We run parcel rounds on campuses and housing estates and cannot staff the last kilometre.
We need a driverless, cabless road vehicle that brings a parcel locker to the customer.

1. Volume: 200 vehicles a year. Aim for €22,000 each in parts and labour, and at most €100,000 of special tooling in all.
2. Payload 300 kg. At least 16 locked compartments, served from both kerbs. Four or more take a carton 500 wide, 350 high and 400 mm deep; the rest take 220 x 160 x 400 mm.
3. Everything included, it stays within 2.5 m long, 1.2 m wide and 2.1 m high, and weighs at most 600 kg empty.
4. Fully laden, it drives at 20 km/h, starts and parks on a 20% ramp, and stops from 20 km/h within 6 m on dry road.
5. It turns with its outer front wheel inside a 3.5 m radius.
6. It works 4.5 hours on a charge, at an average draw of 1.4 kW. Our depot equipment is 72 V. One technician with a trolley changes the battery from beside the vehicle.
7. It works outdoors all year, and takes 30 mm kerb edges under one wheel when laden.
8. The software supplier fixes the sensors: four lidars 100 mm across, each held at two holes 120 mm apart, and seven cameras. One lidar sees all round above the roof; the others watch the ground close to the nose and both sides. No cable shows outside.
9. A bystander can stop it by hand from either side, and touching a bumper stops it. A bumper takes a 2 kN push at its middle without bending.
10. Without power, staff can push it away and empty every compartment.
11. We are a light-vehicle builder with our own machining, sheet, tube, welding and assembly shops. Outside suppliers cast, forge, extrude, mould, form, print, coat, wind springs and build electronics.

## Design

**1. What the rounds ask of the chassis**

I budget 450 kg empty, so 750 kg laden. Mass tends to grow, so loads are worked at 810 kg, or 2.0 kN a wheel.
- Ramp: 810 x 9.81 x 0.196 = 1.56 kN, plus 0.12 kN of rolling drag. On a 230 mm tyre radius that is 386 N m at the rear wheels.
- Energy: 1.4 kW x 4.5 h = 6.3 kWh.

**2. Cells back to back**

Cells reaching across the whole 940 mm locker would be twice as deep as a 400 mm parcel needs, and the same front would give only nine. A middle wall gives nine a side: seven small and two large, 18 in all. Columns are 320 mm wide and rows 208 mm high.

**3. A locker that comes off, under a roof that stays**

A load-bearing locker would save the roof's frame, but removing it would disturb the sensors. So an aluminium skeleton of 30 x 30 x 2 tube carries roof and mast, and the steel locker slides out sideways on two deck rails after one small cover, four bolts and one plug.

Its sheets are 1 mm DC01 on a 1.5 mm floor, located by tongues in slots and welded. Folds stiffen all but the middle wall, and thin sheet protects the 600 kg limit.

**4. The battery lies crosswise**

A 72 V, 100 Ah lithium iron phosphate pack holds 7.2 kWh when new, which leaves 14% over the 6.3 needed. It measures 760 x 440 x 240 mm. Laid lengthwise it could not leave by the side, because only 720 mm lies between the wheel arches. Crosswise, its 440 mm end passes the left hatch. Two bolts hold it on angle rails, and a spring catch stops it half way out, before 70 kg can tip.

**5. Rails loaded near the wheels**

The main rails are 40 x 60 x 2.5 mm S235 tube, 550 mm apart. The locker bolts down 770 mm from the middle, 115 mm beyond the front damper mounts. Locker and payload, about 405 kg, put 1.0 kN on each point: 115 N m, or 16 MPa in the rail, and 47 MPa at 3 g. Crush tubes line the through-bolt holes.

**6. One driven axle**

Two hub motors would each need 193 N m directly on the ramp, two controllers, and parking brakes of their own. A bought rigid axle with a 9.95:1 reducer needs one motor, which serves the cost aim.

| Axis | Needed | Available |
|---|---|---|
| Rear wheels, ramp | 386 N m | 495 N m peak |
| Rear wheels, parked | 358 N m | 60 x 9.95 = 597 N m |
| Rack, turning at rest | about 1.5 kN, 1.8 kN at full lock | 2 kN, 3 kN peak |
| Brake plunger, 5 m/s² | about 1.6 kN | 1.4 kN, 2 kN peak |

Two trailing links, a top link and a lateral rod locate the axle on rubber bushes. It can roll, so one wheel climbs a kerb alone. A 14 mm stabiliser bar limits lean.

**7. Steering and braking at the front**

A beam axle would pass one wheel's kerb to the other and disturb the steering. Wishbones of 240 mm below and 180 mm above keep the wheels independent. They are 22 x 5 mm S355 tube.

The steering axis meets the road 34 mm inboard of the tyre's centre. That keeps turning at rest to about 80 N m a wheel, or 1.5 kN on the 110 mm arms. A 21 N m gear motor on a 7 mm pinion radius gives 3 kN.

The stub axle's 25 mm journal carries a sealed double-row bearing. A 1 kN side force at the tyre's foot bends it with 230 N m, about 150 MPa, so it is hardened and tempered 42CrMo4. The knuckle joins steering arm, ears and caliper lugs in one investment casting; its seats, bore and faces are milled.

The 2 kN actuator on a 19 mm cylinder makes 7 MPa. With 38 mm pistons, 0.4 pad friction and an 80 mm radius, that is about 510 N m a front wheel. The rear pistons are 22 mm and sit behind a proportioning valve, so that the front locks first.

**8. A skin inside the tooling cap**

Over the first 400 vehicles, €100,000 is €250 each. Injection tools for a roof 1.6 m long and its neighbours would not fit that. The large panels are vacuum-formed 3 mm ABS on eight forms; one form serves both skirts. At 3.1 kg/m², the skin weighs less than half of 1 mm steel.

Forming asks for draft, rounded edges and routed openings. Only the lidar hoods and button cups are injection-moulded. The angled camera housings are printed in PA12.

**9. Sensors, stops and life without power**

A 60 mm square mast lifts one lidar above the roof. Three tilted lidars sit under hoods at the nose and both roof edges. Recessed stop buttons sit on both flanks, and contact edges wrap both bumpers.

For a dead vehicle, a lever under the left skirt frees the parking brake. A key on each side opens its nine locks through Bowden cables.

**10. Wires and hoses**

Traction cables wear orange sleeves. Motor cables and brake hoses run in cushioned clips, with free loops to axle and knuckles. Sensor leads pass through grommets under the roof. The locker's boards sit in a closed pan under its floor. Traction plugs have coding pins, the fuse box's 12 V supply plugs have coloured housings, and the circuit boards' plugs have numbered sleeves.

**Bought**

Axle and motor, steering gear, brakes, dampers, wheels, batteries, controllers, sensors, lamps, locks, latches and hinges.

**Making**

- Frame: sawn tube and laser-cut sheet, drilled in jigs, welded, powder-coated.
- Wishbones: bent tube, with welded eyes below and tapped ends above.
- Locker and doors: laser-cut and folded.
- Skin: vacuum-formed, routed, drilled, painted.
- Springs: coiled by a supplier.

**Assembly and service**

1. Weld and coat the frame; fit the steering.
2. Build the front corners aside and bolt them in; hang the stabiliser and rear axle.
3. Fit controllers, brake unit and hoses.
4. Add bumpers, deck, skeleton, bulkheads and nose electronics, lay the chassis loom, then slide in the battery.
5. Fit roof, roof sensors and mast cover, then fascias, skirts, tail, nose and wheels.
6. Build and wire the locker aside, slide it in, bolt and plug it, and close its notch.

The left hatch gives access to the battery and brake fluid, the right one to the battery's three plugs, fuses and master switch. A lock is changed through its open door.

**Check**

- Cost and tooling: not costed. The vacuum forms, single motor and bought axle serve them, but priced parts, labour and tools must be set against €22,000 and €100,000 before release.
- Volume: not shown. The processes suit 200 a year; welding and assembly hours must still be worked out against the shops' capacity.
- Payload 300 kg: to be tested; at 3 g the rail takes 47 MPa of its 235.
- Compartments: met, 18 against 16. With doors open, small cells clear about 240 x 185 x 445 mm and the four large ones about 560 x 395 x 445 mm.
- Envelope: met, 2,240 x 1,070 x 1,820 mm as drawn, and about 2,270 mm long with the deeper front bumper, within 2,500 x 1,200 x 2,100 mm.
- Empty mass: met by a piece-by-piece estimate, nearer 506 kg against 600. That overruns the 450 kg budget; to be weighed.
- Speed: met, 288 rpm at the wheel is 25 km/h against 20, and the rated 108 N m gives 0.47 kN against 0.12 kN of rolling drag.
- Ramp: met on torque, starting and parked. Starting takes peak torque, so a long climb is to be tested, as is the rear tyres' grip when parked nose down.
- Stopping: to be tested. At 5 m/s², with 0.3 s for the plunger's full stroke, it takes about 4.8 m.
- Turning: met by geometry, about 3.0 m at the outer tyre against 3.5.
- Running time: met only by a new, warm pack, 7.2 kWh against 6.3. Once age or frost takes more than an eighth of its capacity, it falls short. It needs a larger pack, unless you replace and warm packs before that; this is yours to answer.
- Depot voltage and battery change: 72 V met; the one-person change is to be tried.
- Kerbs: to be tested; about 35 mm of front bump travel remains when laden.
- Weather: to be water-tested.
- Sensors: number and mounting met, four lidars on holes 120 mm apart and seven cameras; the lidars' views are to be tested.
- Hidden cables: missed at one place. The locker's plug and the end of its lead can be seen in the open notch at the right front of the locker. A removable cover must close that notch and the gap below it, down to the deck; it comes off before the bolts and the plug.
- Stopping by hand or touch: fitted on both sides and both ends; to be tested. The nose lidar's hood stands about 10 mm ahead of the bumper's edge, so a flat wall touches the hood first. It can also strike a standing person before the edge is pressed. The front bumper must reach 40 mm further forward, which exceeds these 10 mm and the edge's 26 mm depth together; its rear edge stays, since it carries the arch liners' stays. The edge then leads the hood by 30 mm, but a person's chest can overhang the shins by more, so this must be tried with a dummy before release.
- Bumper push: to be tested. At the middle the hangers see 87 MPa, but a narrow object may bend the 3 mm rim below the bumper plate. Ribs welded between rim and plate must stiffen the middle before that test. At a corner one hanger takes 1.7 times the push and yields at about 1.6 kN.
- Without power: provided for; to be tested.

A trade-off I accept: the locker's boards and hinge rods can be reached only with the locker off.

Besides the pack's size, two points stay open. The steering has no holding brake: either its worm must be shown to hold the wheels when power fails, or its motor needs a brake. Some moving clearances are small: an estimated 2.6 mm between knuckle and wishbone plate at full lock and bump, and 11 mm between rear tyre and arch in full roll. Tolerances and the bushes' give must be taken off both; if either closes, the knuckle needs a deeper bevel or the axle less roll.

I have yet to draw the notch cover, the deeper front bumper and both bumpers' ribs into the model below. All of them hold up its release.

design.py (build123d, millimetres) builds the pieces and their assembly, and ends with product, the parts list, where each made piece names the folder of its shop programs. Its other words: bodies: what moves as one, the first standing still; joins: how the copies of a body hold; joints: a tree, each at 0 in the pose drawn; flexible: thin and springy; stops: copies that meet at the end of a range; loops: pins that close a linkage; couples: gears, screws, belts and cables; rolls: how it runs on the floor; springs: their two ends; cables: drawn only; order: each copy with the way it comes from, and how far; show: about six seconds of the product at work; along: threaded on before the wire is fixed; bends: pressed aside as the other moves; carries: the load of its use; yearly: how many are made in a year; spec: the ratings, loads, sizes and flows of such a product; drives: what moves each axis; tools: tool points with their payload; unit: two parts of one bought reducer or screw; harnesses: wires and cables with their ends, holds and runs, cut to length. Part 1 of 7:

FILE: design.py
"""Cabless parcel-locker delivery vehicle. The nose points to -y; +x is the vehicle's left side."""

from collections import defaultdict
from functools import cache
from math import atan2, cos, degrees, hypot, pi, radians, sin, tan

from build123d import *


# ---- Wheels, hubs and brakes; stations along the axle count from the vehicle's middle
WHEELBASE, TRACK = 1300, 890
TYRE_D, TYRE_W, TREAD_GROOVES = 460, 130, 18  # 130/60-12
RIM_D, BEAD_D, WELL_D, RIM_W, RIM_LIP, SPOKE_PAIRS = 340, 305, 280, 120, 6, 5
AXLE_Y, AXLE_Z, WHEEL_X = WHEELBASE / 2, TYRE_D / 2, TRACK / 2
STUD_CIRCLE, SPIGOT_D = 100, 58  # wheel face 4 x 100, M12 x 1.5 with 60 degree cone seats
STUD_PITCH, STUD_L, STUD_KNURL, STUD_HOLE, CONE_D = 1.5, 40, 13, 13.5, 22
WHEEL_CAP_D = 54
HUB_BACK, HUB_FLANGE, HUB_FACE, WHEEL_FACE, WHEEL_SEAT, HUB_END = 434, 454, 464, 470, 484, 482
HUB_D, HUB_FLANGE_D, HUB_BORE = 68, 120, 46
BEARING_BORE, BEARING_D, BEARING_W, BEARING_X = 25, 52, 37, 439  # DAC255237
CIRCLIP_GROOVE_D, CIRCLIP_GROOVE_W = 55, 2.15  # DIN 472 52 x 2
STUB_HEAD_D, STUB_HEAD_H, STUB_THREAD, STUB_PITCH, STUB_END, SPACER_D = 38, 6, 20, 1.5, 499, 38
STUB_BORE, STUB_CHAMFER, STUB_PRESS = 28, 0.8, 0.06  # the bearing's journal passes the knuckle's bore freely
CASTLE_NUT, SPLIT_PIN_D, SPLIT_PIN_X = (30, 10, 16), 4, 492  # DIN 937 and ISO 1234
DISC_D, DISC_T, DISC_X, HAT_D = 190, 10, 438, 134
CALIPER_BOLTS, FRONT_PISTON, REAR_PISTON = [(54, 50), (54, -50)], 38, 22  # the front does three quarters of the braking and more, and locks first

# ---- Front suspension and steering
CASTER, BALL_RISE, BALL_NECK = 3, 90, 28
LOWER_BALL_X, UPPER_BALL_X, LOWER_ARM, UPPER_ARM = 386, 354, 240, 180
ARM_TUBE_D, ARM_TUBE_WALL, ARM_BEND_R, ARM_SPAN, ARM_APEX, ARM_NOTCH = 22, 5, 44, 132, 72, 14
JOINT_THREAD, JOINT_NECK, JOINT_REACH, JOINT_TAP, JOINT_W = 14, 29, 51, 26, 40
PLATE_T, STEERING_ARM_T, FLANGE_TOP = 10, 16, 11
ARM_ROOT, ARM_FLARE = (-30, 14), 85  # the steering arm deepens toward the upright
EYE_D, EYE_WALL, EYE_W, CORE_D, PLATE_SHORT = 35, 4, 32, 16, 32  # the lower wishbone's welded eyes; its plate ends so far short of them
FLANGE_BOLTS, FLANGE_HALF, FORK_W = [(0, 31), (0, -31), (-36, 0)], 42, 40
TAPER, TAPER_D = 1 / 8, 12.5  # ball studs seat in 1:8 tapers; the small end
UPRIGHT_IN, UPRIGHT_OUT, KNUCKLE_W, EAR_T, EAR_END, KNUCKLE_R = 404, 422, 50, 18, 16, 7.5
EAR_RELIEF = (14, 5)  # the knuckle's lower rear edge is bevelled, and passes over the wishbone's plate at full lock
TIE_BALL, TIE_ROD = (350, 110, 28), 194  # lock is 33 degrees inside and 29 outside; dead centre lies 15 beyond the rack's stop
RACK_TRAVEL, PINION_R, PINION_X, PINION_OFF, RACK_HALF = 55, 7, -30, 16, 80
RACK_BOLTS = [(-24, -30), (24, -30), (55, 24)]
COLUMN_Z = 400
COLUMN_BOLTS = [(-45, 10), (45, 10), (-45, 55), (45, 55)]
CLEVIS_T, CLEVIS_R, CLEVIS_GAP, CLEVIS_H, CLEVIS_W = 4, 8, 40.4, 30, 32
DAMPER_FOOT_X, DAMPER_LEAN = 270, 125
SPRING_BORE, SPRING_SEAT, SPRING_CAP, SPRING_SEAT_D, FRONT_WIRE, REAR_WIRE = 44, 81, 42, 68, 11, 8.5
WISHBONE_SWING, AXLE_SWING = [-8, 12], [-4.2, 6]  # droop and bump from half load: 33 and about 50 at the wheel
DAMPER_GUIDE, DAMPER_TOP, FRONT_STROKE, REAR_STROKE = 168, 190, (27.9, 18.7), (41.5, 31.5)  # strokes: bump, droop

# ---- Rear axle on two trailing links, a top link and a lateral rod
TRAIL_LINK, TRAIL_Z, HANGER_T, DAMPER_BEHIND = 450, 160, 4, 65
HANGER_GAP, HANGER_W, HANGER_PAST, HANGER_FLARE = 40.8, 60, 15, (6, 18)  # 0.6 wider than the bush once coated; the flared tips lead it in
TOP_LINK_AHEAD, TOP_LINK_Z, AXLE_CHEEK_T = 40, 310, 3
MOTOR_OFF, LAYSHAFT_OFF, MOTOR_RISE, CASE_X, MOTOR_FACE, MOTOR_L, MOTOR_D, MOTOR_BOLT_R = 150, 80, 12, -125, -15, 220, 160, 92
PARKING_BRAKE_D, PARKING_BRAKE_L = 148, 60
LEVER_L, LEVER_W, LEVER_SWING, LEVER_STOP = 105, 16, 60, 45  # the brake's hand release, reached under the left skirt ahead of the rear wheel
FIRST_STAGE, SECOND_STAGE = 52 / 18, 62 / 18
LATERAL_Z, TOWER_X = 380, -330
BAR_D, BAR_BEND_R, BAR_X, BAR_FLAT, CLAMP_HOLE, CLAMP_RISE = 14, 35, 335, 30, 26, 13
BAR_BUSH_W, BAR_END_PLAY = 44, 0.5  # a collar inside each bush keeps the bar from walking sideways
BAR_COLLAR, BAR_COLLAR_SLIT, BAR_COLLAR_SCREW = (30, 11), 1, (10.7, 4)  # diameter and width; its screws' offset and seat
DROP_LINK, DROP_BEHIND, DROP_NECK = 110, 55, 22
CASE_PAD, PHASE_Y, ENCODER_Y = (-40, 342), 497, 524  # the motor's cables are clipped to a pad on the gear case

# ---- Frame
RAIL, SQUARE, BEAM, POST, MAST = (40, 60, 2.5), (40, 40, 2), (40, 40, 3), (30, 30, 2), (60, 60, 3)  # width, height, wall
ARCH_TUBE = (40, 20, 2)  # shallow over the tyres, since one wheel of the rolling axle rises further than both together
FRAME_TOP, RAIL_X, RAIL_END, OUTRIGGER_END = 577, 275, 925, 420
CRUSH_TUBES = {"Crush tube M6": (10, 1.5, 40), "Crush tube M8": (14, 2.5, 40), "Crush tube M10": (16, 2.5, 40), "Long crush tube": (14, 2.5, 60), "Roof crush tube": (10, 1.5, 36)}  # diameter, wall, length
CRADLE_Y, CRADLE_Z, CRADLE_END = 312, 225, 500
SUBFRAME_L, SUBFRAME_T, TIE_X, HANGER_X, STRUT_D, STRUT_WALL = 300, 4, 72, 200, 25, 2
BATTERY, BATTERY_RAIL, BATTERY_BOLT, BATTERY_PLAY, BATTERY_TOE = (760, 440, 240), (40, 3, 840), (398, 202), 3, 20
LEAD_IN, CATCH_X, CATCH_Z, GROOVE_END = (24, 9), 400, 21, 20  # the catch stops the pack half way out
CATCH_D, CATCH_L, CATCH_THROW, GROOVE_DEPTH = 12, 38, 15, 13  # its bolt stands 6 to 12 deep in the groove, over the pack's side play
TRAY_Y, TRAY, TRAY_T, TRAY_CORNER = -393, (440, 196), 3, 20
STANDBY, STANDBY_X, STANDBY_MAT, STRAP_FOOT, STRAP_T = (77, 181, 167), -152, 3, 22, 2
COOLING_PLATE, COOLING_Z, COOLING_BOLTS = (590, 190, 5), 415, [(x, z) for x in (-275, 275) for z in (-70, 70)]
UNDERTRAY, UNDERTRAY_SCREWS = (470, -332, 160), [(x, y) for x in (-275, 275) for y in (-250, -60, 130)]
SERVICE_PLATE, BOTTLE, BOTTLE_AT, BOTTLE_SCREW = (-98, 420), (60, 70, 46), (425, 435), 18  # fuses and master switch lie behind the right hatch, brake fluid behind the left

# ---- Lower body
WALL, EDGE_R, DECK_T, PAINT_T = 3, 16, 3, 0.06
BODY_X, BODY_Y, SHOULDER_Z, SEAM_X, SEAM_Z, SEAM_GAP = 515, 1070, 500, 482, 580, 4
FASCIA_Z, SKIRT_Z, BROW_Z, FASCIA_TAPER, PANEL_GAP = 243, 205, 510, 1.5, 2
FRONT_SEAM_Y, REAR_SEAM_Y = 937, 1010
CORNER, CHIN = [(462, 1070), (505, 1040)], [(280, 1070, 243), (462, 1070, 380), (488, 1038, 243)]
ARCH_R, LIP_W, LIP_FROM, LIP_ARC = 290, 22, 4, 50
LINER_R, LINER_FROM, LINER_TO, LINER_ARC, LINER_FLAT, LINER_SCREWS = 282, 320, 480, 78, 40, (340, 400)
LINER_TAIL, LINER_SLOT, LINER_STAY, LINER_STAY_HOLE, TAIL_SCREW = 76, (54, 16), (80, 52), 40, 29  # each end is screwed to a stay on the frame
HATCH_Y, HATCH_Z, HATCH_BULGE, HATCH_BEVEL, HINGE_Y, HINGE_W, HINGE_LEAF, HINGE_RISE, LATCH_Z = 290, 545, 7, 30, 184, 54, 36, 7, 262
HATCH_R = 24
RIB_W, RIB_T, RIB_TOP, RIB_FOOT = 60, 4, 10, 240  # a rib behind each hinge runs down to its latch
HINGE_SCREWS = [(21, -15), (21, 15)]
BUMPER_Z, BUMPER_X, BUMPER_Y, BUMPER_BACK, BUMPER_R, BUMPER_T, BUMPER_H, EDGE_DEPTH = 237, 485, 1090, 985, 60, 3, 38, 26
BUMPER_BOLTS, EDGE_SCREWS = (1005, 1045), (-380, -60, 60, 380)
HEADLAMP_X, HEADLAMP_Z, HEADLAMP_D, LENS_D, LAMP_STUD_R = 335, 420, 136, 118, 86
LAMP_STUD_ANGLES = (30, 150, 270)
PLATE_W, PLATE_TOP, PLATE_THICK, PROBE_X, PROBE_Z, PROBE_W, PROBE_SCREW = 444, 368, 1.5, 115, 344, 28, 28
SCANNER_Z, SCANNER_SCREW = 450, 22
MARKER_Y, MARKER_Z, MARKER_D, MARKER_H = -378, 536, 50, 24
BRACKET_T, BRACKET_W, BRACKET_LEG, BRACKET_HOLE, STAY_X = 3, 36, 38, 25, 120
SKIRT_BRACKETS, FASCIA_BRACKETS, HINGE_BRACKET_W, BUFFER, BUFFER_Y = (-590, -300, 300, 590), (35, 135), 60, (20, 21), 220

# ---- Upper body
BAY_Y, EAVE_Z, ROOF_Z, SHELL_TAPER = 820, 1350, 1475, 2
FLANK = [(478, 582), (507, 800), (507, 1150), (497, 1385), (375, ROOF_Z)]  # half width, height
NOSE = [(FRONT_SEAM_Y, 582), (1036, 800), (1036, 1308), (888, 1472), (BAY_Y, ROOF_Z)]  # length from the middle, height
TAIL = [(REAR_SEAM_Y, 582), (1075, 880), (1075, 1410), (1020, 1469), (BAY_Y, ROOF_Z)]
NOSE_CORNER, TAIL_CORNER = [(487, 1036), (502, 975)], [(480, 1075), (499, 1050)]
NOSE_BROW = [(485, 1036, 1308), (365, 888, 1472), (496, 900, 1372)]
MAST_Y, FAIRING_Z, FAIRING_TOP, FAIRING_FOOT = 40, 1615, (190, 150), (318, 320)
COVER_W, COVER_TOP, COVER_R, COVER_DRAFT, COVER_SCREWS = 196, 1750, 26, 2, (1642, 1712)
UPSTAND, UPSTAND_Z, MAST_HOLE, LIDAR_SEAL = (168, 108), 1637, (144, 84, 14), (116, 97, 4)
SEAT_Z, SEAT_D, SEAT_T = 1728, 140, 8
CAP_D, CAP_T, COLLAR_D, COLLAR_H = 250, 6, 110, 12
LIDAR_D, LIDAR_H, POD_LIDAR_H, LIDAR_EAR = 100, 82, 64, 60
HOOD_VENTS, HOOD_DRAFT, BEZEL_WINDOW, NOSE_BEZEL_H, SIDE_BEZEL_H = (60, 67), 0.6, 78, 103, 100  # the raked front is a bezel of its own, so that the core draws
HOOD_W, HOOD_DEPTH, HOOD_FRONT, HOOD_RAKE, VISOR_R, VISOR_H, HOOD_BOSS = 160, 170, 16, 15, 62, 16, 13
NOSE_POD, NOSE_POD_TILT, NOSE_POD_L, NOSE_FOOT_Z = (1072, 1437), 25, 190, 1420
SIDE_POD, SIDE_POD_TILT, SIDE_POD_L = (484, 1537), 30, 150
NOSE_CHEEK, NOSE_CHEEK_SCREWS = [(-34, 0), (34, 0), (34, 34), (-34, 34)], [(24, 23), (-24, 23)]
SIDE_CHEEK, SIDE_CHEEK_SCREWS = [(-15, 0), (15, 0), (15, 10), (75, 10), (75, 30), (-20, 44), (-38, 44), (-38, 26), (-15, 12)], [(65, 20), (-28, 34)]
POD_BOLT, POD_CABLE_Z, CABLE_HOLE = 50, 1460, 20
BLISTER_X, BLISTER_OFF, BLISTER_YAW, BLISTER_RISE, BLISTER_D, BULLET_D = 460, 34, 35, 8, 38, 22
DISPLAY, DISPLAY_Z, DISPLAY_STUDS = (564, 262), 981, [(x, y) for x in (-305, 305) for y in (-100, 100)]
STRIP_X, STRIP_Z, STRIP, STRIP_SCREW = 433, 1030, (30, 270), 100
TAIL_LAMP_Z, REAR_INDICATOR_X, REVERSING_Z, REFLECTOR_D = 1090, 390, 940, 60
CAMERA_X, CAMERA_Z, CAMERA_PLATE, CAMERA_SCREW, CAMERA_D, COWL_TILT, COWL_HOLE = 55, 1272, (104, 58, 2), 32, 26, 25, 48
SENSOR_BRACKET_W, DOWEL, DOWEL_X = 200, (8, 45), 80
STOP_Y, STOP_Z, CUP_D, CUP_DEPTH, PANEL_HOLE = 922, 968, 70, 38, 22.3  # 22 mm panel hole, IEC 60947-5-1
POST_X, FOOT_Y, FOOT_T, FOOT_BOLT = 350, 850, 6, 35
HEADER_END, HEADER_VENT = (28, 28, 2), 4
ROOF_TAPE, HEADER_SEAL, GASKET_T = (19, 3), (20, 3), 2  # seals of closed-cell EPDM foam are drawn unsqueezed, and lose 25 to 38%
ROOF_GAP, SEAM_STRIP = 2.5, (26, 1)  # each end of the roof grows 1.9 in the sun, and slides on its seal
BULKHEAD_T, BULKHEAD_TOP, BULKHEAD_SCREWS, SHELL_BRACKETS = 2, 1438, (640, 1000, 1380), (850, 1100)
BAY_SEAL_T, SHELL_SEAL_W, FLANK_SEAL_W, FLANK_WIPE, FOOT_SEAL = 6, 20, 53, 1.8, (12, 3)  # they close nose and tail to deck, fascia and bulkhead
GROMMET_D, DECK_GROMMET, BULKHEAD_GROMMET, BUS_Z = 40, (200, 862), (290, 1400), 612

# ---- Locker
LOCKER_X, LOCKER_Y, LOCKER_BOTTOM, LOCKER_TOP, FLOOR_Z = 470, 810, 622, 1335, 696
COLUMN, ROW, MULLION, SHELF_LIP, LOCKER_T, FLOOR_T = 320, 208, 20, 10, 1, 1.5
NOTCH_Y, NOTCH_Z = 640, 660
CELLS = [(0, 0, 1), (1, 0, 1), (2, 0, 1), (3, 0, 1), (4, 0, 1), (4, 1, 1), (4, 2, 1), (0, 1, 2), (2, 1, 2)]  # column, row, span
DOOR_T, DOOR_DEPTH, DOOR_SIDE_GAP, DOOR_GAP, DOOR_PIVOT, DOOR_SWING = 1.5, 18, 2.5, 2, (9, 10), 105
DOOR_FLANGE, SEAL_FRONT, SEAL_FOOT, SEAL_T = 22, 4, 8, 1
TONGUE, TONGUE_PLAY, WALL_TONGUES, SHELF_TONGUES = 30, 0.25, (60, 230, 420), [(70, 250, 440), (30, 210, 400)]
ROD_D, ROD_HOLE, ROD_HEAD_D, BUSH_D, BUSH_FLANGE = 6, 6.2, 10, 8, 11
ROD_PAD, PAD_HOLE = (12, 40, SHELF_LIP - LOCKER_T), 11.5  # under a shelf, a pad carries the rod right at the door's bush
TAB_L, TAB_W, TAB_WINDOW, WINDOW_H = 38, 34, (22, 32.3), 16  # a door latches 5 high or low
BOLT_PIVOT, BOLT_W, BOLT_THROW = (-33, 17), 6, 55  # the bolt is a hook that turns, and a pawl in the case blocks it while shut
CHECK_ARM, CHECK_DEPTH, CHECK_PIN, CHECK_W, CHECK_T = {1: 160, 2: 260}, 13, 30, 16, 2  # 100 N on a door's edge puts 330 or 410 N in its check strap
BOSS_BAR, BOSS_HOLE, BOSS_SLANT = (80, 12), -28, 45  # the strap's boss lies along its pull, and spreads it over the thin ceiling
SHOULDER_D, SHOULDER_L, SHOULDER_THREAD = 7, 2.3, 3.5
STRAP_STUD, STRAP_WASHER = (5, 10), (15, 5.3, 2)  # stud and shoulder nut clamp the door's flange to the washer
LOCK_SIZE, LOCK_SCREWS, LOCK_STANDOFF, LOCK_COVER, COVER_GAP = (72, 58, 28), [(-52, -20), (-82, 20)], (7.1, 10), (-41, -158), 1.5
LOCK_WIRE_X, LOCK_WIRE_OFF, LOCK_GROMMET = 330, 15, 22
SKID_Y, SKID, SKID_BOLT_X, DECK_RAIL_W, RAIL_LIP = 770, (60, 50, 3, 880), 420, 50, 14
PAN_X, PAN_Z, PAN_FLANGE, PAN_PITCH, PAN_SOCKET = 360, 624, 22, 330, (-690, 642)
RELEASE_BOX, RELEASE_X, RELEASE_EAR, RELEASE_KEY, BOWDEN_D = (70, 50, 66), 321, 34, (-690, 643), 3  # a key in one notch of each side opens its nine doors

# ---- Electrical units: width, height, depth, and where they sit on their plates
RACK_PLATE, RACK_PLATE_Z, RACK_PLATE_SCREWS = (730, 720, 3), 1000, (-320, 20, 320)
RACK_BEARERS, BEARER_SCREWS = (110, 255), (-25, 110)  # they hold the plate still under the inertial unit
NOSE_UNITS = {"Computer": ((260, 180, 80), (-170, 110)), "Sensor switch": ((200, 70, 45), (170, 170)), "Router": ((110, 70, 30), (40, -50)), "Inertial unit": ((80, 60, 30), (15, 210))}
POWER_UNITS = {"Motor controller": ((227, 159, 70), (105, 0)), "Converter": ((180, 130, 60), (-125, 0))}
TRAY_UNITS = {"Chassis controller": ((110, 130, 36), (0, -12)), "Brake unit": ((100, 120, 12), (140, -12))}
SERVICE_UNITS = {"Fuse box": ((180, 110, 50), (195, 358))}
UNITS = NOSE_UNITS | POWER_UNITS | TRAY_UNITS | SERVICE_UNITS
UNIT_INSET = 12
IO_BOARD, POWER_BOARD, BOARD_T, BOARD_INSET, STANDOFF_H = (180, 84), (180, 100), 1.6, 5, 10
IO_CHANNELS, IO_ROW, IO_BUS = [-73, -58, -43, -28, -13, 13, 28, 43, 58, 73], 32, [(55, -28), (72, -28)]  # J1 to J10; J11, J12
POWER_PORTS = {"inlet": (-66, -36), "chassis": (-42, -37), "locker bus": (-18, -36), "right button": (50, -38), "left button": (67, -38),
               "computer": (-60, 36), "display": (-36, 36), "switch": (20, 36), "router": (43, 36), "lamp board": (66, 36), "tail bus": (-13, 36), "locker can": (-78, 20)}  # J1 to J12
TIE_MOUNT_H, EDGE_LEAD_X = 5, 150
CLIP_T, CLIP_EAR, STUD_FLANGE, HOSE_D, PHASES_D, RAIL_CLIPS = 2, 7, 1, 8, 20, (-270, -30, 210, 440)
DECK_CLIPS = {PHASES_D: (-135, 402), HOSE_D: (-125, 455)}  # by the bundle's diameter
IO_BOARD_AT, POWER_BOARD_AT, TAIL_BOARD_Z, LOCK_BOARD_X = (160, -195), (-150, -185), 850, 150

# ---- Standard parts
SCREW_HEADS = {"ISO4762": {4: (7, 4, 3), 5: (8.5, 5, 4), 6: (10, 6, 5), 8: (13, 8, 6), 10: (16, 10, 8)},  # across, height, key
               "ISO7380": {3: (5.7, 1.65, 2), 4: (7.6, 2.2, 2.5), 5: (9.5, 2.75, 3), 6: (10.5, 3.3, 4)},
               "ISO4017": {6: (10, 4, 0), 8: (13, 5.3, 0), 10: (16, 6.4, 0)}, "TAPPING": {4.8: (9.1, 4, 0)}}
LOCK_NUTS = {4: (7, 3.2, 5), 5: (8, 4.7, 6.2), 6: (10, 5.2, 7), 8: (13, 6.8, 9.2), 10: (16, 8.4, 11.4), 12: (18, 10.8, 14.4)}  # flats, hexagon, height
CLINCH_HOLE, WELD_NUT_HOLE, RIVET_NUT_HOLE, RIVET_NUT_SINK = 6.4, 10.5, 7, 9.5  # M5, M8 to DIN 929, M5

# ---- Sizes that follow from these
X, Y, Z = Vector(1, 0, 0), Vector(0, 1, 0), Vector(0, 0, 1)
SIDES, ENDS = (1, -1), (-1, 1)  # left, right; front, rear
CUT, KEEP = Mode.SUBTRACT, Mode.INTERSECT
HALF = SQUARE[0] / 2
RAIL_Z, RAIL_UNDER = FRAME_TOP - RAIL[1] / 2, FRAME_TOP - RAIL[1]
CRADLE_TOP, LINER_Z = CRADLE_Z + HALF, FRAME_TOP - ARCH_TUBE[1]
LOWER_Y, UPPER_Y = (-AXLE_Y + e * BALL_RISE * sin(radians(CASTER)) for e in ENDS)
LOWER_Z, UPPER_BALL_Z = (AXLE_Z + e * BALL_RISE * cos(radians(CASTER)) for e in ENDS)
UPPER_Z = UPPER_BALL_Z - PLATE_T
LOWER_X, UPPER_X = LOWER_BALL_X - LOWER_ARM, UPPER_BALL_X - UPPER_ARM
EAR_Z = BALL_RISE - BALL_NECK
KNUCKLE_OUT, STUB_SEAT_D = UPRIGHT_OUT + PLATE_T, STUB_BORE + STUB_PRESS
RACK_Y = -AXLE_Y + TIE_BALL[1] * cos(radians(CASTER)) + TIE_BALL[2] * sin(radians(CASTER))
RACK_Z = AXLE_Z - TIE_BALL[1] * sin(radians(CASTER)) + TIE_BALL[2] * cos(radians(CASTER))
RACK_BALL = TIE_BALL[0] - TIE_ROD
SUBFRAME_BACK = SUBFRAME_L / 2 - AXLE_Y
RACK_FOOT = SUBFRAME_BACK - RACK_Y
DAMPER_FOOT_Z = LOWER_Z + FLANGE_TOP + PLATE_T + CLEVIS_H
DAMPER_RISE = RAIL_UNDER - CLEVIS_H - DAMPER_FOOT_Z
DAMPER_L = hypot(DAMPER_LEAN, DAMPER_RISE)
SPRING_L = DAMPER_L - SPRING_SEAT - SPRING_CAP
TRAIL_Y, TOP_LINK_Y = AXLE_Y - TRAIL_LINK, CRADLE_Y + HALF + CLEVIS_H
LATERAL_X = RAIL_X - HALF - CLEVIS_H
LINKS = {"Trailing link": TRAIL_LINK, "Top link": AXLE_Y - TOP_LINK_AHEAD - TOP_LINK_Y, "Lateral rod": LATERAL_X - TOWER_X}  # between the eyes
BAR_Y, BAR_Z, BAR_FLAT_T = RAIL_END - 2 * HALF - CLAMP_RISE, AXLE_Z + DROP_LINK, 0.4 * BAR_D
BAR_LEG = BAR_Y - AXLE_Y - DROP_BEHIND + BAR_FLAT / 2
STRUT_FOOT = Vector(LOWER_X - CLEVIS_H - HALF, SUBFRAME_BACK + SUBFRAME_T, LOWER_Z)
STRUT = Vector(RAIL_X, -CRADLE_Y - HALF, CRADLE_Z) - STRUT_FOOT
BATTERY_Z, BATTERY_RAIL_Y = CRADLE_TOP + BATTERY_RAIL[1], BATTERY[1] / 2 + BATTERY_PLAY + BATTERY_RAIL[1]
SHOULDER = degrees(atan2(BODY_X - SEAM_X, SEAM_Z - SHOULDER_Z))
NOSE_Y, TAIL_Y = NOSE[1][0], TAIL[1][0]
POST_Y, POST_FOOT, ROOF_RAIL_Z = BAY_Y + POST[0] / 2, SEAM_Z + FOOT_T, ROOF_Z - WALL - ROOF_TAPE[1] - POST[0] / 2
CEILING_Z = FLOOR_Z + 3 * ROW - SHELF_LIP
SKID_Z = FLOOR_Z - FLOOR_T - SKID[1]
PAN_Y, PAN_TOP = SKID_Y - SKID[0] / 2 - 0.5, FLOOR_Z - LOCK_STANDOFF[1]


# ---- Ways of drawing that many pieces share

def at(x=0, y=0, z=0, up=Z, along=None):
    """A place whose z points along up, and whose x along along."""
    along = along if along is not None else (Y if abs(Vector(up).normalized().X) > 1e-6 else X)
    return Location(Plane((x, y, z), x_dir=along, z_dir=up))


def spot(place, x=0, y=0, z=0):
    return (place * Pos(x, y, z)).position


def way(place, direction=Z):
    return spot(place, *direction) - place.position


FLIP = Rot(180, 0, 0)


def block(x0, x1, y0, y1, z0, z1, mode=Mode.ADD):
    with Locations(((x0 + x1) / 2, (y0 + y1) / 2, (z0 + z1) / 2)):
        Box(abs(x1 - x0), abs(y1 - y0), abs(z1 - z0), mode=mode)


def boss(d, z0, z1, places=((0, 0),), mode=Mode.ADD):
    """Cylinders from z0 to z1 on points of the XY plane, or along the z of places."""
    with Locations(*[(p if isinstance(p, Location) else Pos(*p)) * Pos(0, 0, (z0 + z1) / 2) for p in places]):
        Cylinder(d / 2, abs(z1 - z0), mode=mode)


def bore(d, z0, z1, places=((0, 0),)):
    boss(d, z0, z1, places, CUT)


def pad(sketch, z0, z1, place=Location(), mode=Mode.ADD):
    extrude(place * Pos(0, 0, z0) * sketch, amount=z1 - z0, dir=way(place), mode=mode)


def outline(points, radius=0):
    with BuildSketch() as sketch:
        with BuildLine():
            Polyline(*points, close=True)
        make_face()
        if radius:
            fillet(sketch.vertices(), radius)
    return sketch.sketch


def both_halves(points):
    return [*points, *[(-x, y) for x, y in reversed(points)]]


def rounded(w, h, r):
    with BuildSketch() as sketch:
        RectangleRounded(w, h, r)
    return sketch.sketch


def hexagon(flats):
    with BuildSketch() as sketch:
        RegularPolygon(flats / 2, 6, major_radius=False)
    return sketch.sketch


def turned(profile, radius=0, mode=Mode.ADD):
    """Revolves (radius, z) points about z."""
    revolve(Plane.XZ * outline(profile, radius), Axis.Z, mode=mode)


def inside_of(points, t):
    """The points of a line that runs t to the left of this one."""
    corners = [Vector(*p) for p in points]
    inward = [Z.cross((b - a).normalized()) for a, b in zip(corners, corners[1:])]
    return [p + (m + n) * (t / (1 + m.dot(n))) for p, m, n in zip(corners, [inward[0], *inward], [*inward, inward[-1]])]


def folded(points, t, r):
    """The section of bent sheet. The points run anticlockwise along its outside; r is the inner radius, or one for each bend."""
    corners, inner = inside_of(points, 0), inside_of(points, t)
    radii = r if isinstance(r, list) else [r] * (len(points) - 2)
    with BuildSketch() as sketch:
        with BuildLine():
            FilletPolyline(*corners, radius=[r + t for r in radii])
            FilletPolyline(*inner, radius=radii)
            Line(corners[0], inner[0])
            Line(corners[-1], inner[-1])
        make_face()
    return sketch.sketch


def channel(width, height, t, r=None):
    return folded([(-width / 2, height), (-width / 2, 0), (width / 2, 0), (width / 2, height)], t, r or t)


SIDE_VIEW, FRONT_VIEW = Location(Plane.YZ), Location(Plane.XZ)  # sketches in y, z and in x, z


def plate(sketch, t, *holes):
    """A flat blank; holes are (diameter, points)."""
    with BuildPart() as blank:
        pad(sketch, 0, t)
        for d, points in holes:
            bore(d, 0, t, points)
    return blank.part


def tube(section, length, *holes, rivet_nuts=()):
    """Box tube along z; holes are (diameter, stations), through both walls along y. Rivet nuts get a countersunk hole in one wall."""
    w, h, wall = section
    with BuildPart() as bar:
        with BuildSketch():
            RectangleRounded(w, h, 2 * wall)
            RectangleRounded(w - 2 * wall, h - 2 * wall, wall, mode=CUT)
        extrude(amount=length)
        for d, stations in holes:
            bore(d, -h, h, [at(0, 0, z, up=Y) for z in stations])
        for place in rivet_nuts:
            with Locations(place):
                CounterSinkHole(RIVET_NUT_HOLE / 2, RIVET_NUT_SINK / 2, 2 * wall, 90)
    return bar.part


def ring(outer, inner, z0, z1):
    with BuildPart() as part:
        boss(outer, z0, z1)
        bore(inner, z0, z1)
    return part.part


def corners_of(size, inset, centre=(0, 0)):
    return [(centre[0] + a * (size[0] / 2 - inset), centre[1] + b * (size[1] / 2 - inset)) for a in ENDS for b in ENDS]


def board_holes(size, centre=(0, 0)):
    return corners_of(size, BOARD_INSET, centre) + [(centre[0], centre[1] + e * (size[1] / 2 - BOARD_INSET)) for e in ENDS]


def unit_holes(units):
    return [p for size, centre in units.values() for p in corners_of(size, UNIT_INSET, centre)]


def both(x, y=0):
    return [(x, y), (-x, y)]


# ---- Sockets of the bought units: the plug, and its place on the case, with z the way out

SOCKET_H = 8
SOCKET_SIZES = {"heavy-duty": (80, 46), "SB50": (40, 20), "Deutsch 2": (15, 20), "Deutsch 4": (20, 20), "Deutsch 6": (24, 20), "Deutsch 8": (29, 20), "Deutsch 12": (38, 20), "Micro-Fit 2x1": (11, 8),
                "RJ45": (17, 16), "USB-A": (18, 10), "USB-B": (15, 14), "M12 8": 16, "M12 4": 16, "M12 power": 19, "SMA": 9, "fitting": 14}


def on_edge(name, out, along, height=22):
    w, h, _ = UNITS[name][0]
    return at(*(Vector(out.X * w / 2, along, height) if out.X else Vector(along, out.Y * h / 2, height)), up=out)


def on_lid(name, x, y):
    return Pos(x, y, UNITS[name][0][2])


SOCKETS = {
    "Battery": {port: (plug, at(-BATTERY[0] / 2, y, z, up=-X, along=row)) for port, plug, y, z, row in (("traction", "heavy-duty", 130, 80, Z), ("auxiliary", "Deutsch 2", 160, 160, Y), ("signals", "Deutsch 8", 160, 195, Y))},
    "Motor controller": {port: (plug, on_lid("Motor controller", x, y)) for port, plug, x, y in (
        ("phases", "heavy-duty", -52, 8), ("signals", "Deutsch 6", 0, 58), ("encoder", "Deutsch 8", -96, 56))} | {"feed": ("heavy-duty", on_lid("Motor controller", 66, 35) * Rot(0, 0, 90))},
    "Converter": {"in": ("Deutsch 2", on_lid("Converter", 60, 45)), "out": ("SB50", on_lid("Converter", -20, 45))},
    "Fuse box": {port: (plug, on_edge("Fuse box", Y, x, 25)) for port, plug, x in (("standby", "SB50", 66), ("loads", "Deutsch 12", 22), ("nose", "SB50", -22), ("charge", "SB50", -66))}
    | {"jump": ("SB50", on_edge("Fuse box", -X, 0, 25))},
    "Chassis controller": {port: (plug, on_lid("Chassis controller", x, y)) for port, plug, x, y in (
        ("traction", "Deutsch 8", 0, 46), ("chassis", "Deutsch 12", 0, 12), ("body", "Deutsch 4", 0, -30), ("edges", "Deutsch 8", -38, -30))},
    "Brake unit": {"plug": ("Deutsch 8", Pos(0, 60, 141)), "feed": ("fitting", at(25, -40, 100, up=X)),
                   **{(e, s): ("fitting", at(s * x, y, 44, up=X * s)) for e, x, y in ((-1, 16, -66), (1, 24, -24)) for s in SIDES}},
    "Steering motor": {"plug": ("Deutsch 6", at(68, -62, 80, up=Y))},
    "Computer": {"power": ("M12 power", on_edge("Computer", -Y, -40, 40)), "locker": ("M12 4", on_edge("Computer", -Y, -90, 40)), "lan": ("M12 8", on_edge("Computer", X, -70)), "usb": ("USB-A", on_edge("Computer", X, -10)),
                 **{k: ("SMA", on_edge("Computer", Y, x, 30)) for k, x in enumerate((110, 85, 30, 5, -20, -80, -105))}},
    "Sensor switch": {"power": ("M12 power", on_edge("Sensor switch", -Y, -38)), "computer": ("M12 8", on_edge("Sensor switch", -Y, -76)),
                      **{port: ("M12 4", on_edge("Sensor switch", -Y, x)) for port, x in (("router", 0), ("display", 38), ("scanner", 76))},
                      **{port: ("M12 4", on_edge("Sensor switch", Y, x)) for port, x in (("right", -76), ("mast", -46), ("left", -16), ("nose", 76))}},
    "Router": {"power": ("Micro-Fit 2x1", on_edge("Router", -X, -10, 16)), "lan": ("RJ45", on_edge("Router", X, 10, 16))},
    "Inertial unit": {"usb": ("USB-B", on_edge("Inertial unit", -Y, 20, 16)), **{s: ("SMA", on_edge("Inertial unit", Y, s * 15, 20)) for s in SIDES}},
}


def sockets(name):
    for plug, place in SOCKETS[name].values():
        size = SOCKET_SIZES[plug]
        if isinstance(size, tuple):
            pad(rounded(*size, 2), -3, SOCKET_H, place)
        else:
            boss(size, -3, SOCKET_H, [place])


# ---- Standard parts

@cache
def make_screw(standard, d, length):
    across, height, key = SCREW_HEADS[standard][d]
    with BuildPart() as screw:
        tip = (0.5, 0.8 * d) if standard == "TAPPING" else (d / 2 - 0.5, 0.5)
        turned([(0, 0), (0, -length), (tip[0], -length), (d / 2, tip[1] - length), (d / 2, 0)])
        if standard == "ISO4017":
            pad(hexagon(across), 0, height)
        elif standard == "ISO4762":
            boss(across, 0, height)
        else:
            turned([(0, 0), (across / 2, 0), (across / 2, 0.2 * height), (0.42 * across, 0.6 * height), (0.25 * across, height), (0, height)])
        if key:
            pad(hexagon(key), 0.45 * height, height, mode=CUT)
        elif standard == "TAPPING":
            block(-2, 2, -0.5, 0.5, 2, height, CUT)
            block(-0.5, 0.5, -2, 2, 2, height, CUT)
    return screw.part


@cache
def make_nut(d, flats=0, height=0):
    """A nylon-insert nut, or with its sizes a plain one."""
    flats, hex_h, height = (flats, height, height) if flats else LOCK_NUTS[d]
    with BuildPart() as nut:
        pad(hexagon(flats), 0, hex_h)
        boss(0.9 * flats, 0, height)
        bore(d, 0, height)
    return nut.part


def make_clinch_nut():
    with BuildPart() as nut:
        turned([(2.5, -0.9), (CLINCH_HOLE / 2, -0.9), (CLINCH_HOLE / 2, 0), (4.35, 0), (4.35, 2), (2.5, 2)])
    return nut.part


def make_weld_nut():
    with BuildPart() as nut:
        pad(hexagon(14), 0, 6.5)
        boss(WELD_NUT_HOLE - 0.2, -0.9, 0)
        bore(8, -0.9, 6.5)
    return nut.part


def make_rivet_nut():
    r, head = RIVET_NUT_HOLE / 2, RIVET_NUT_SINK / 2
    with BuildPart() as nut:
        turned([(2.8, 0), (head, 0), (r, r - head), (r, -12), (2.5, -12), (2.5, -6.5), (2.8, -6.5)])  # setting folds its neck to a collar behind the wall
    return nut.part


def make_flange_screw():
    with BuildPart() as screw:
        add(make_screw("ISO7380", 5, 10))
        boss(11.8, 0, 1)
    return screw.part


def make_set_screw():
    with BuildPart() as screw:
        turned([(0, 0), (0, -8), (1.5, -8), (2, -7.5), (2, 0)])
        pad(hexagon(2), -3, 0, mode=CUT)
    return screw.part


def cone_depth(d):
    return (CONE_D - d) / 2 / tan(radians(30))


def make_wheel_nut():
    with BuildPart() as nut:
        turned([(0, -cone_depth(14.5)), (7.25, -cone_depth(14.5)), (CONE_D / 2, 0), (CONE_D / 2, 1), (8, 1), (8, 12), (7, 15), (3, 17), (0, 17)])
        pad(hexagon(19), 1, 12)
        bore(12, -7, 13)
    return nut.part


def make_wheel_stud():
    with BuildPart() as stud:
        boss(18, -4, 0)
        boss(STUD_KNURL + 0.08, 0, 9)  # the knurl's crests bite deeper than drawn
        boss(12, 0, STUD_L)
    return stud.part


def make_castle_nut():
    flats, crown, height = CASTLE_NUT
    with BuildPart() as nut:
        pad(hexagon(flats), 0, crown)
        boss(flats - 2, crown, height)
        with Locations((0, 0, height)), PolarLocations(0, 3):
            Box(flats, SPLIT_PIN_D + 0.5, 2 * (height - crown), mode=CUT)
        bore(STUB_THREAD, 0, height)
    return nut.part


def make_split_pin():
    with BuildPart() as split_pin:
        boss(SPLIT_PIN_D - 0.3, -20, 15)  # its legs are spread after fitting
        boss(7.2, -1.8, 1.8, [at(0, 0, 18, up=Y)])
        bore(3.4, -2, 2, [at(0, 0, 18, up=Y)])
    return split_pin.part


def make_dowel():
    with BuildPart() as dowel:
        boss(DOWEL[0], 0, DOWEL[1])
        chamfer(dowel.edges().filter_by(GeomType.CIRCLE), 0.8)
    return dowel.part


def make_weld_stud():
    with BuildPart() as stud:
        boss(6.5, 0, STUD_FLANGE)
        boss(5, 0, 12)
    return stud.part


def clip_rise(d):
    return d / 2 + CLIP_T


def make_p_clip(d):
    r = clip_rise(d)
    with BuildPart() as clip:
        boss(2 * r, -6, 6, [at(0, 0, r, up=Y)])
        block(0, r + CLIP_EAR + 6, -6, 6, 0, CLIP_T)
        bore(d, -6, 6, [at(0, 0, r, up=Y)])
        bore(5.3, 0, CLIP_T, [(r + CLIP_EAR, 0)])
    return clip.part


def make_bonding_stud():
    with BuildPart() as stud:
        boss(24, 0, 1.5)
        boss(5, 1.5, 14)
    return stud.part


def make_grommet(hole, t):
    with BuildPart() as grommet:
        r, barb, lip = hole / 2, 1.055 * hole / 2, 1.15 * hole / 2
        turned([(r - 3, -2), (r, -2), (barb, -1), (barb, 0), (r, 0), (r, t), (lip, t), (lip, t + 2), (r - 3, t + 2)])
    return grommet.part


def make_tie_mount():
    with BuildPart() as mount:
        pad(rounded(25, 25, 2), 0, 1.5)
        block(-5, 5, -4, 4, 1.5, TIE_MOUNT_H)
        block(-2.7, 2.7, -4, 4, 1.5, 3.5, CUT)
    return mount.part


# ---- Frame

STAY_HOLE = CRADLE_END - (BODY_X - WALL - BRACKET_HOLE)
SLEEVED = {"Main rail": ("Long crush tube", [RAIL_END + e * SKID_Y for e in ENDS]),
           "Body outrigger": ("Crush tube M10", [POST_X + e * FOOT_BOLT - RAIL_X - HALF for e in ENDS]),
           "Bumper arm": ("Crush tube M8", [y - RAIL_END for y in BUMPER_BOLTS]),
           "Rear hanger": ("Crush tube M8", [RAIL_UNDER - BAR_Z + e * CLAMP_HOLE for e in ENDS]),
           "Cradle post": ("Crush tube M6", [COOLING_Z + z - CRADLE_TOP for x, z in COOLING_BOLTS if x > 0]),
           "Cradle beam": ("Crush tube M6", [STAY_HOLE, 2 * CRADLE_END - STAY_HOLE])}


def on_wall(section, side, stations):
    return [at(0, side * section[1] / 2, z, up=Y * side) for z in stations]


RIVET_NUTS = {"Main rail": [at(HALF, 0, RAIL_END - y, up=X) for y in RAIL_CLIPS],
              "Arch outrigger": on_wall(ARCH_TUBE, -1, [x - RAIL_X - HALF for x in LINER_SCREWS]),
              "Cradle runner": on_wall(BEAM, -1, [y + CRADLE_Y - HALF for x, y in UNDERTRAY_SCREWS if x > 0]),
              "Rack bearer": on_wall(POST, -1, [x + POST_X - POST[0] / 2 for x in BEARER_SCREWS]),
              "Body post": on_wall(POST, 1, [z - POST_FOOT for z in BULKHEAD_SCREWS]) + on_wall(POST, -1, [RACK_PLATE_Z + z - POST_FOOT for z in RACK_PLATE_SCREWS])}


def make_crush_tube(name):
    d, wall, length = CRUSH_TUBES[name]
    return ring(d, d - 2 * wall, -length / 2, length / 2)


def sleeve_holes(member):
    sleeve, stations = SLEEVED[member]
    return CRUSH_TUBES[sleeve][0] + 0.25, stations


def make_main_rail():
    return tube(RAIL, 2 * RAIL_END, sleeve_holes("Main rail"), rivet_nuts=RIVET_NUTS["Main rail"])


def make_cross_member():
    return tube(RAIL, 2 * (RAIL_X - HALF))


def make_body_outrigger():
    return tube(SQUARE, OUTRIGGER_END - RAIL_X - HALF, sleeve_holes("Body outrigger"))


def make_arch_outrigger():
    return tube(ARCH_TUBE, OUTRIGGER_END - RAIL_X - HALF, rivet_nuts=RIVET_NUTS["Arch outrigger"])


def make_cradle_beam():
    return tube(SQUARE, 2 * CRADLE_END, sleeve_holes("Cradle beam"))


def make_cradle_runner():
    return tube(BEAM, 2 * (CRADLE_Y - HALF), rivet_nuts=RIVET_NUTS["Cradle runner"])


def make_sill():
    return tube(SQUARE, 2 * (CRADLE_Y - HALF))


def make_cradle_post():
    return tube(SQUARE, RAIL_UNDER - CRADLE_TOP, sleeve_holes("Cradle post"))


def make_pivot_beam():
    return tube(BEAM, SUBFRAME_L)


def make_subframe_tie():
    return tube(SQUARE, -CRADLE_Y - HALF - SUBFRAME_BACK - SUBFRAME_T)


def make_subframe_plate():
    low, high = LOWER_X - CLEVIS_H + 6, UPPER_X - CLEVIS_H + 6
    with BuildPart() as part:
        pad(outline(both_halves([(low, LOWER_Z - 25), (low, 180), (high, 270), (high, 400), (RAIL_X + HALF, 490), (RAIL_X + HALF, RAIL_UNDER)]), 6), 0, SUBFRAME_T)
        bore(9, 0, SUBFRAME_T, [(x, RACK_Z + z) for x, z in RACK_BOLTS] + [(PINION_X + x, COLUMN_Z + z) for x, z in COLUMN_BOLTS])
        bore(70, 0, SUBFRAME_T, [(0, 170), (0, 340), *both(140, 465)])  # lightening holes and cable ways
    return part.part


def make_subframe_strut():
    """Takes braking and kerb loads from the end of a lower pivot beam to the cradle's runner."""
    mitre = Rot(0, STRUT.get_angle(Y), 0)
    with BuildPart() as strut:
        add(ring(STRUT_D, STRUT_D - 2 * STRUT_WALL, -STRUT_D, STRUT.length + STRUT_D))
        split(bisect_by=Plane(mitre), keep=Keep.TOP)
        split(bisect_by=Plane(Pos(0, 0, STRUT.length) * mitre), keep=Keep.BOTTOM)
    return strut.part


HANGER_L = RAIL_UNDER - (BUMPER_Z - BUMPER_T - 2 * HALF)


def make_bumper_hanger():
    return tube(SQUARE, HANGER_L)


def make_rear_hanger():
    return tube(SQUARE, HANGER_L, sleeve_holes("Rear hanger"))


def make_bumper_arm():
    return tube(SQUARE, BUMPER_BOLTS[1] + HALF - RAIL_END, sleeve_holes("Bumper arm"))


def make_lateral_post():
    return tube(BEAM, RAIL_UNDER - LATERAL_Z + 25)


def make_clevis():
    with BuildPart() as clevis:
        pad(channel(CLEVIS_GAP + 2 * CLEVIS_T, CLEVIS_H + CLEVIS_W / 2, CLEVIS_T, CLEVIS_R), -CLEVIS_W / 2, CLEVIS_W / 2, SIDE_VIEW)
        fillet(clevis.edges().filter_by(Axis.Y).group_by(Axis.Z)[-1], CLEVIS_W / 2 - 4)
        bore(10.5, -CLEVIS_GAP, CLEVIS_GAP, [at(0, 0, CLEVIS_H, up=Y)])
    return clevis.part


def make_arm_hanger():
    """A fork under the cradle's runner; z counts down from the runner."""
    eye, inner = CRADLE_Z - HALF - TRAIL_Z, HANGER_GAP / 2
    with BuildPart() as fork:
        pad(channel(HANGER_GAP + 2 * HANGER_T, eye, HANGER_T), -HANGER_W / 2, HANGER_W / 2, FRONT_VIEW)
        for turn in TURNS:
            pad(folded([(inner + HANGER_FLARE[0], eye + HANGER_PAST + HANGER_FLARE[1]), (inner, eye + HANGER_PAST), (inner, eye)], HANGER_T, HANGER_T), -HANGER_W / 2, HANGER_W / 2, turn * FRONT_VIEW)
        bore(10.5, -HANGER_GAP, HANGER_GAP, [at(0, 0, eye, up=X)])
    return fork.part


def make_front_battery_rail():
    """An angle whose floor is bent down, and whose wall is bent out, to lead the pack in over the sill."""
    leg, t, length = BATTERY_RAIL
    mouth = folded([(length / 2 + 4 + LEAD_IN[0], t - LEAD_IN[1]), (length / 2 + 4, t), (length / 2 - 5, t)], t, t)
    with BuildPart() as rail:
        pad(folded([(0, leg), (0, 0), (leg, 0)], t, t), -length / 2, length / 2, SIDE_VIEW)
        pad(mouth, -leg, -3 * t, FRONT_VIEW)
        pad(mouth, 3 * t, leg)
        bore(WELD_NUT_HOLE, 0, t, [(BATTERY_BOLT[0], BATTERY_RAIL_Y - BATTERY_BOLT[1])])
    return rail.part


def make_rear_battery_rail():
    t = BATTERY_RAIL[1]
    with BuildPart() as rail:
        mirror(make_front_battery_rail(), Plane.XZ)
        bore(CATCH_D + 1, -t, 0, [at(CATCH_X, 0, t + CATCH_Z, up=Y)])
    return rail.part


def make_battery_stop():
    """A hook that stops the pack and wedges its toe down; x counts from the toe's tip."""
    back = BATTERY[0] / 2 + BATTERY_TOE - BATTERY_RAIL[2] / 2 + 4
    return plate(outline([(back, 0), (0, 0), (0, 4), (16, 7), (16, 18), (back, 18)]), PLATE_T)


def make_catch_body():
    with BuildPart() as body:
        pad(rounded(2 * CATCH_D, 2 * CATCH_D, 2), 0, CATCH_L)
        bore(CATCH_D + 0.1, 0, CATCH_L)
        bore(CATCH_D + 5, 4, 7 + CATCH_THROW)
    return body.part


def make_catch_bolt():
    """The pack pushes it back by its bevel; a hand draws it by its knob."""
    r, neck = CATCH_D / 2, CATCH_L + 1
    with BuildPart() as catch:
        boss(CATCH_D, -CATCH_THROW, neck)
        boss(CATCH_D + 4.5, 4, 7)
        turned([(0, neck), (r, neck), (r, neck + 6), (12, neck + 9), (12, neck + 14), (0, neck + 15)])
        pad(outline([(3 - r, -CATCH_THROW), (r + 1, -CATCH_THROW), (r + 1, CATCH_D - 1 - CATCH_THROW)]), -r, r, FRONT_VIEW, CUT)
    return catch.part


def make_service_plate():
    """Its front corner stands on a liner stay."""
    back, top = SERVICE_PLATE
    with BuildPart() as panel:
        pad(outline([(-back, CRADLE_TOP), (CRADLE_Y + HALF, CRADLE_TOP), (CRADLE_Y - HALF, top), (-back, top)], 4), 0, TRAY_T)
        block(CRADLE_Y - HALF, CRADLE_Y + HALF, CRADLE_TOP, CRADLE_TOP + BRACKET_T, 0, TRAY_T, CUT)
        bore(5.5, 0, TRAY_T, unit_holes(SERVICE_UNITS))
    return panel.part


def make_bottle_bracket():
    inner, outer = BOTTLE_AT[0] - RAIL_X + HALF - 4, -BOTTLE[0] / 2
    return plate(outline([(outer, -15), (inner, -15), (inner, 30), (outer, 30)], 4), TRAY_T, (5.5, both(BOTTLE_SCREW)))


STRAP_HOLES = both(STANDBY[0] / 2 + STRAP_FOOT - 7)


def make_equipment_tray():
    x, y = TRAY[0] / 2, TRAY[1] / 2
    blank = outline(both_halves([(x - TRAY_CORNER, -y), (x, TRAY_CORNER - y), (x, y)]), 10)  # its front corners clear the tyres at full lock
    return plate(blank, TRAY_T, (5.5, unit_holes(TRAY_UNITS)), (5, [(STANDBY_X + dx, dy) for dx, dy in STRAP_HOLES]))


def make_cooling_plate():
    return plate(rounded(*COOLING_PLATE[:2], 10), COOLING_PLATE[2], (5.5, unit_holes(POWER_UNITS)), (7, COOLING_BOLTS))


def make_undertray():
    x, front, back = UNDERTRAY
    return plate(outline(both_halves([(x, front), (x, back)]), 20), WALL, (6.5, UNDERTRAY_SCREWS))

def make_bumper_plate():
    with BuildPart() as part:
        block(-BUMPER_X, BUMPER_X, BUMPER_BACK, BUMPER_Y, 0, BUMPER_T)
        fillet(part.edges().filter_by(Axis.Z).group_by(Axis.Y)[-1], BUMPER_R)
        bore(9, 0, BUMPER_T, [p for y in BUMPER_BOLTS for p in both(HANGER_X, y)])
        bore(6, 0, BUMPER_T, both(STAY_X, BODY_Y - WALL - BRACKET_HOLE))
    return part.part


def bumper_line(out):
    return both_halves([(BUMPER_X + out, BUMPER_BACK), (BUMPER_X + out, BUMPER_Y + out)])


EDGE_HOLES = [at(x, BUMPER_Y - BUMPER_T, -BUMPER_H / 2, up=-Y) for x in EDGE_SCREWS]
EDGE_LEAD = at(EDGE_LEAD_X, BUMPER_Y, -BUMPER_H / 2, up=-Y)


def make_bumper_rim():
    with BuildPart() as rim:
        pad(folded(bumper_line(0), BUMPER_T, BUMPER_R - BUMPER_T), BUMPER_T - BUMPER_H, 0)
        bore(6, -BUMPER_T, 0, EDGE_HOLES)
        bore(16, 0, BUMPER_T, [EDGE_LEAD])
    return rim.part


def make_contact_edge():
    with BuildPart() as edge:
        pad(folded(bumper_line(EDGE_DEPTH), EDGE_DEPTH, BUMPER_R), BUMPER_T - BUMPER_H, BUMPER_T)
        outer = [e for e in edge.edges() if abs(e.tangent_at(0.5).Z) < 0.1 and (abs(e.center().X) > BUMPER_X + 20 or e.center().Y > BUMPER_Y + 20 or e.geom_type == GeomType.CIRCLE and e.radius > BUMPER_R + 1)]
        fillet(outer, 12)
        bore(5, -BUMPER_T - 12, 0, EDGE_HOLES)
    return edge.part


# ---- Wheels, hubs and brakes; z runs outward along the axle

def make_tyre():
    r, w, seat, lip = TYRE_D / 2, TYRE_W / 2, RIM_W / 2 - RIM_LIP, RIM_D / 2
    with BuildPart() as tyre:
        with BuildSketch(Plane.XZ):
            with BuildLine():
                for s in SIDES:
                    Polyline((lip + 1, s * seat), (BEAD_D / 2, s * seat), (BEAD_D / 2, s * (seat - 10)), (r - 38, s * (w - 12)))
                    ThreePointArc((lip + 1, s * seat), (r - 42, s * w), (r - 18, s * (w - 10)))
                ThreePointArc((r - 18, w - 10), (r, 0), (r - 18, 10 - w))
                ThreePointArc((r - 38, w - 12), (r - 13, 0), (r - 38, 12 - w))
            make_face()
        revolve(axis=Axis.Z)
        with Locations(*[Rot(0, 0, 360 * (k + (s > 0) / 2 + 0.25) / TREAD_GROOVES) * Pos(r - 6, 0, s * 33) * Rot(0, -s * 21, 0) * Rot(s * 40, 0, 0) for k in range(TREAD_GROOVES) for s in SIDES]):
            Box(11, 5, 70, mode=CUT)
    return tyre.part


WHEEL_STUDS = [(STUD_CIRCLE / 2 * cos(radians(a)), STUD_CIRCLE / 2 * sin(radians(a))) for a in range(45, 360, 90)]


def make_wheel():
    w, seat, lip, well = RIM_W / 2, RIM_W / 2 - RIM_LIP, RIM_D / 2, WELL_D / 2
    face, nut_seat = WHEEL_FACE - WHEEL_X, WHEEL_SEAT - WHEEL_X
    with BuildPart() as wheel:
        turned([(lip, -w), (lip, -seat), (BEAD_D / 2, -seat), (BEAD_D / 2, -34), (well + 4, -22), (well + 4, 10), (BEAD_D / 2, 22), (BEAD_D / 2, seat), (lip, seat), (lip, w),
                (lip - 8, w), (lip - 10, w - 3), (well + 8, w - 4), (well + 8, 24), (well, 12), (well, -24), (well + 8, -36), (well + 8, -w)])
        turned([(0, face), (66, face), (66, nut_seat + 1), (36, w - 6), (31, w - 3), (0, w - 3)])
        for k in range(SPOKE_PAIRS):
            for s in SIDES:
                pad(outline([(28, s * 6), (160, s * 28), (158, s * 40), (26, s * 16)]), w - 5, w, Rot(0, 0, k * 360 / SPOKE_PAIRS))
                pad(outline([(28, s * 7), (148, s * 29), (147, s * 35), (26, s * 15)]), face + 10, w - 5, Rot(0, 0, k * 360 / SPOKE_PAIRS))
        bore(SPIGOT_D + 0.2, face, STUB_END - WHEEL_X + 1.5)
        bore(WHEEL_CAP_D - 6, face, w)
        bore(STUD_HOLE, face, w, WHEEL_STUDS)
        bore(29, nut_seat, w, WHEEL_STUDS)
        with Locations(*[(*p, nut_seat - cone_depth(STUD_HOLE) / 2) for p in WHEEL_STUDS]):
            Cone(STUD_HOLE / 2, CONE_D / 2, cone_depth(STUD_HOLE), mode=CUT)
    return wheel.part


def make_wheel_cap():
    r, seat = WHEEL_CAP_D / 2, RIM_W / 2 - 3
    with BuildPart() as cap:
        turned([(0, seat + 1), (r - 5, seat + 1), (r - 5, seat - 4), (r - 3, seat - 4), (r - 3, seat), (r, seat), (r, seat + 1.5), (r - 4, seat + 3), (0, seat + 4)])
    return cap.part


HUB_OUTSIDE = [(HUB_D / 2 - 1, HUB_BACK), (HUB_D / 2, HUB_BACK + 1), (HUB_D / 2, HUB_FLANGE - 2), (HUB_D / 2 + 2, HUB_FLANGE), (HUB_FLANGE_D / 2, HUB_FLANGE), (HUB_FLANGE_D / 2, HUB_FACE),
               (SPIGOT_D / 2, HUB_FACE), (SPIGOT_D / 2, HUB_END - 1), (SPIGOT_D / 2 - 1, HUB_END)]
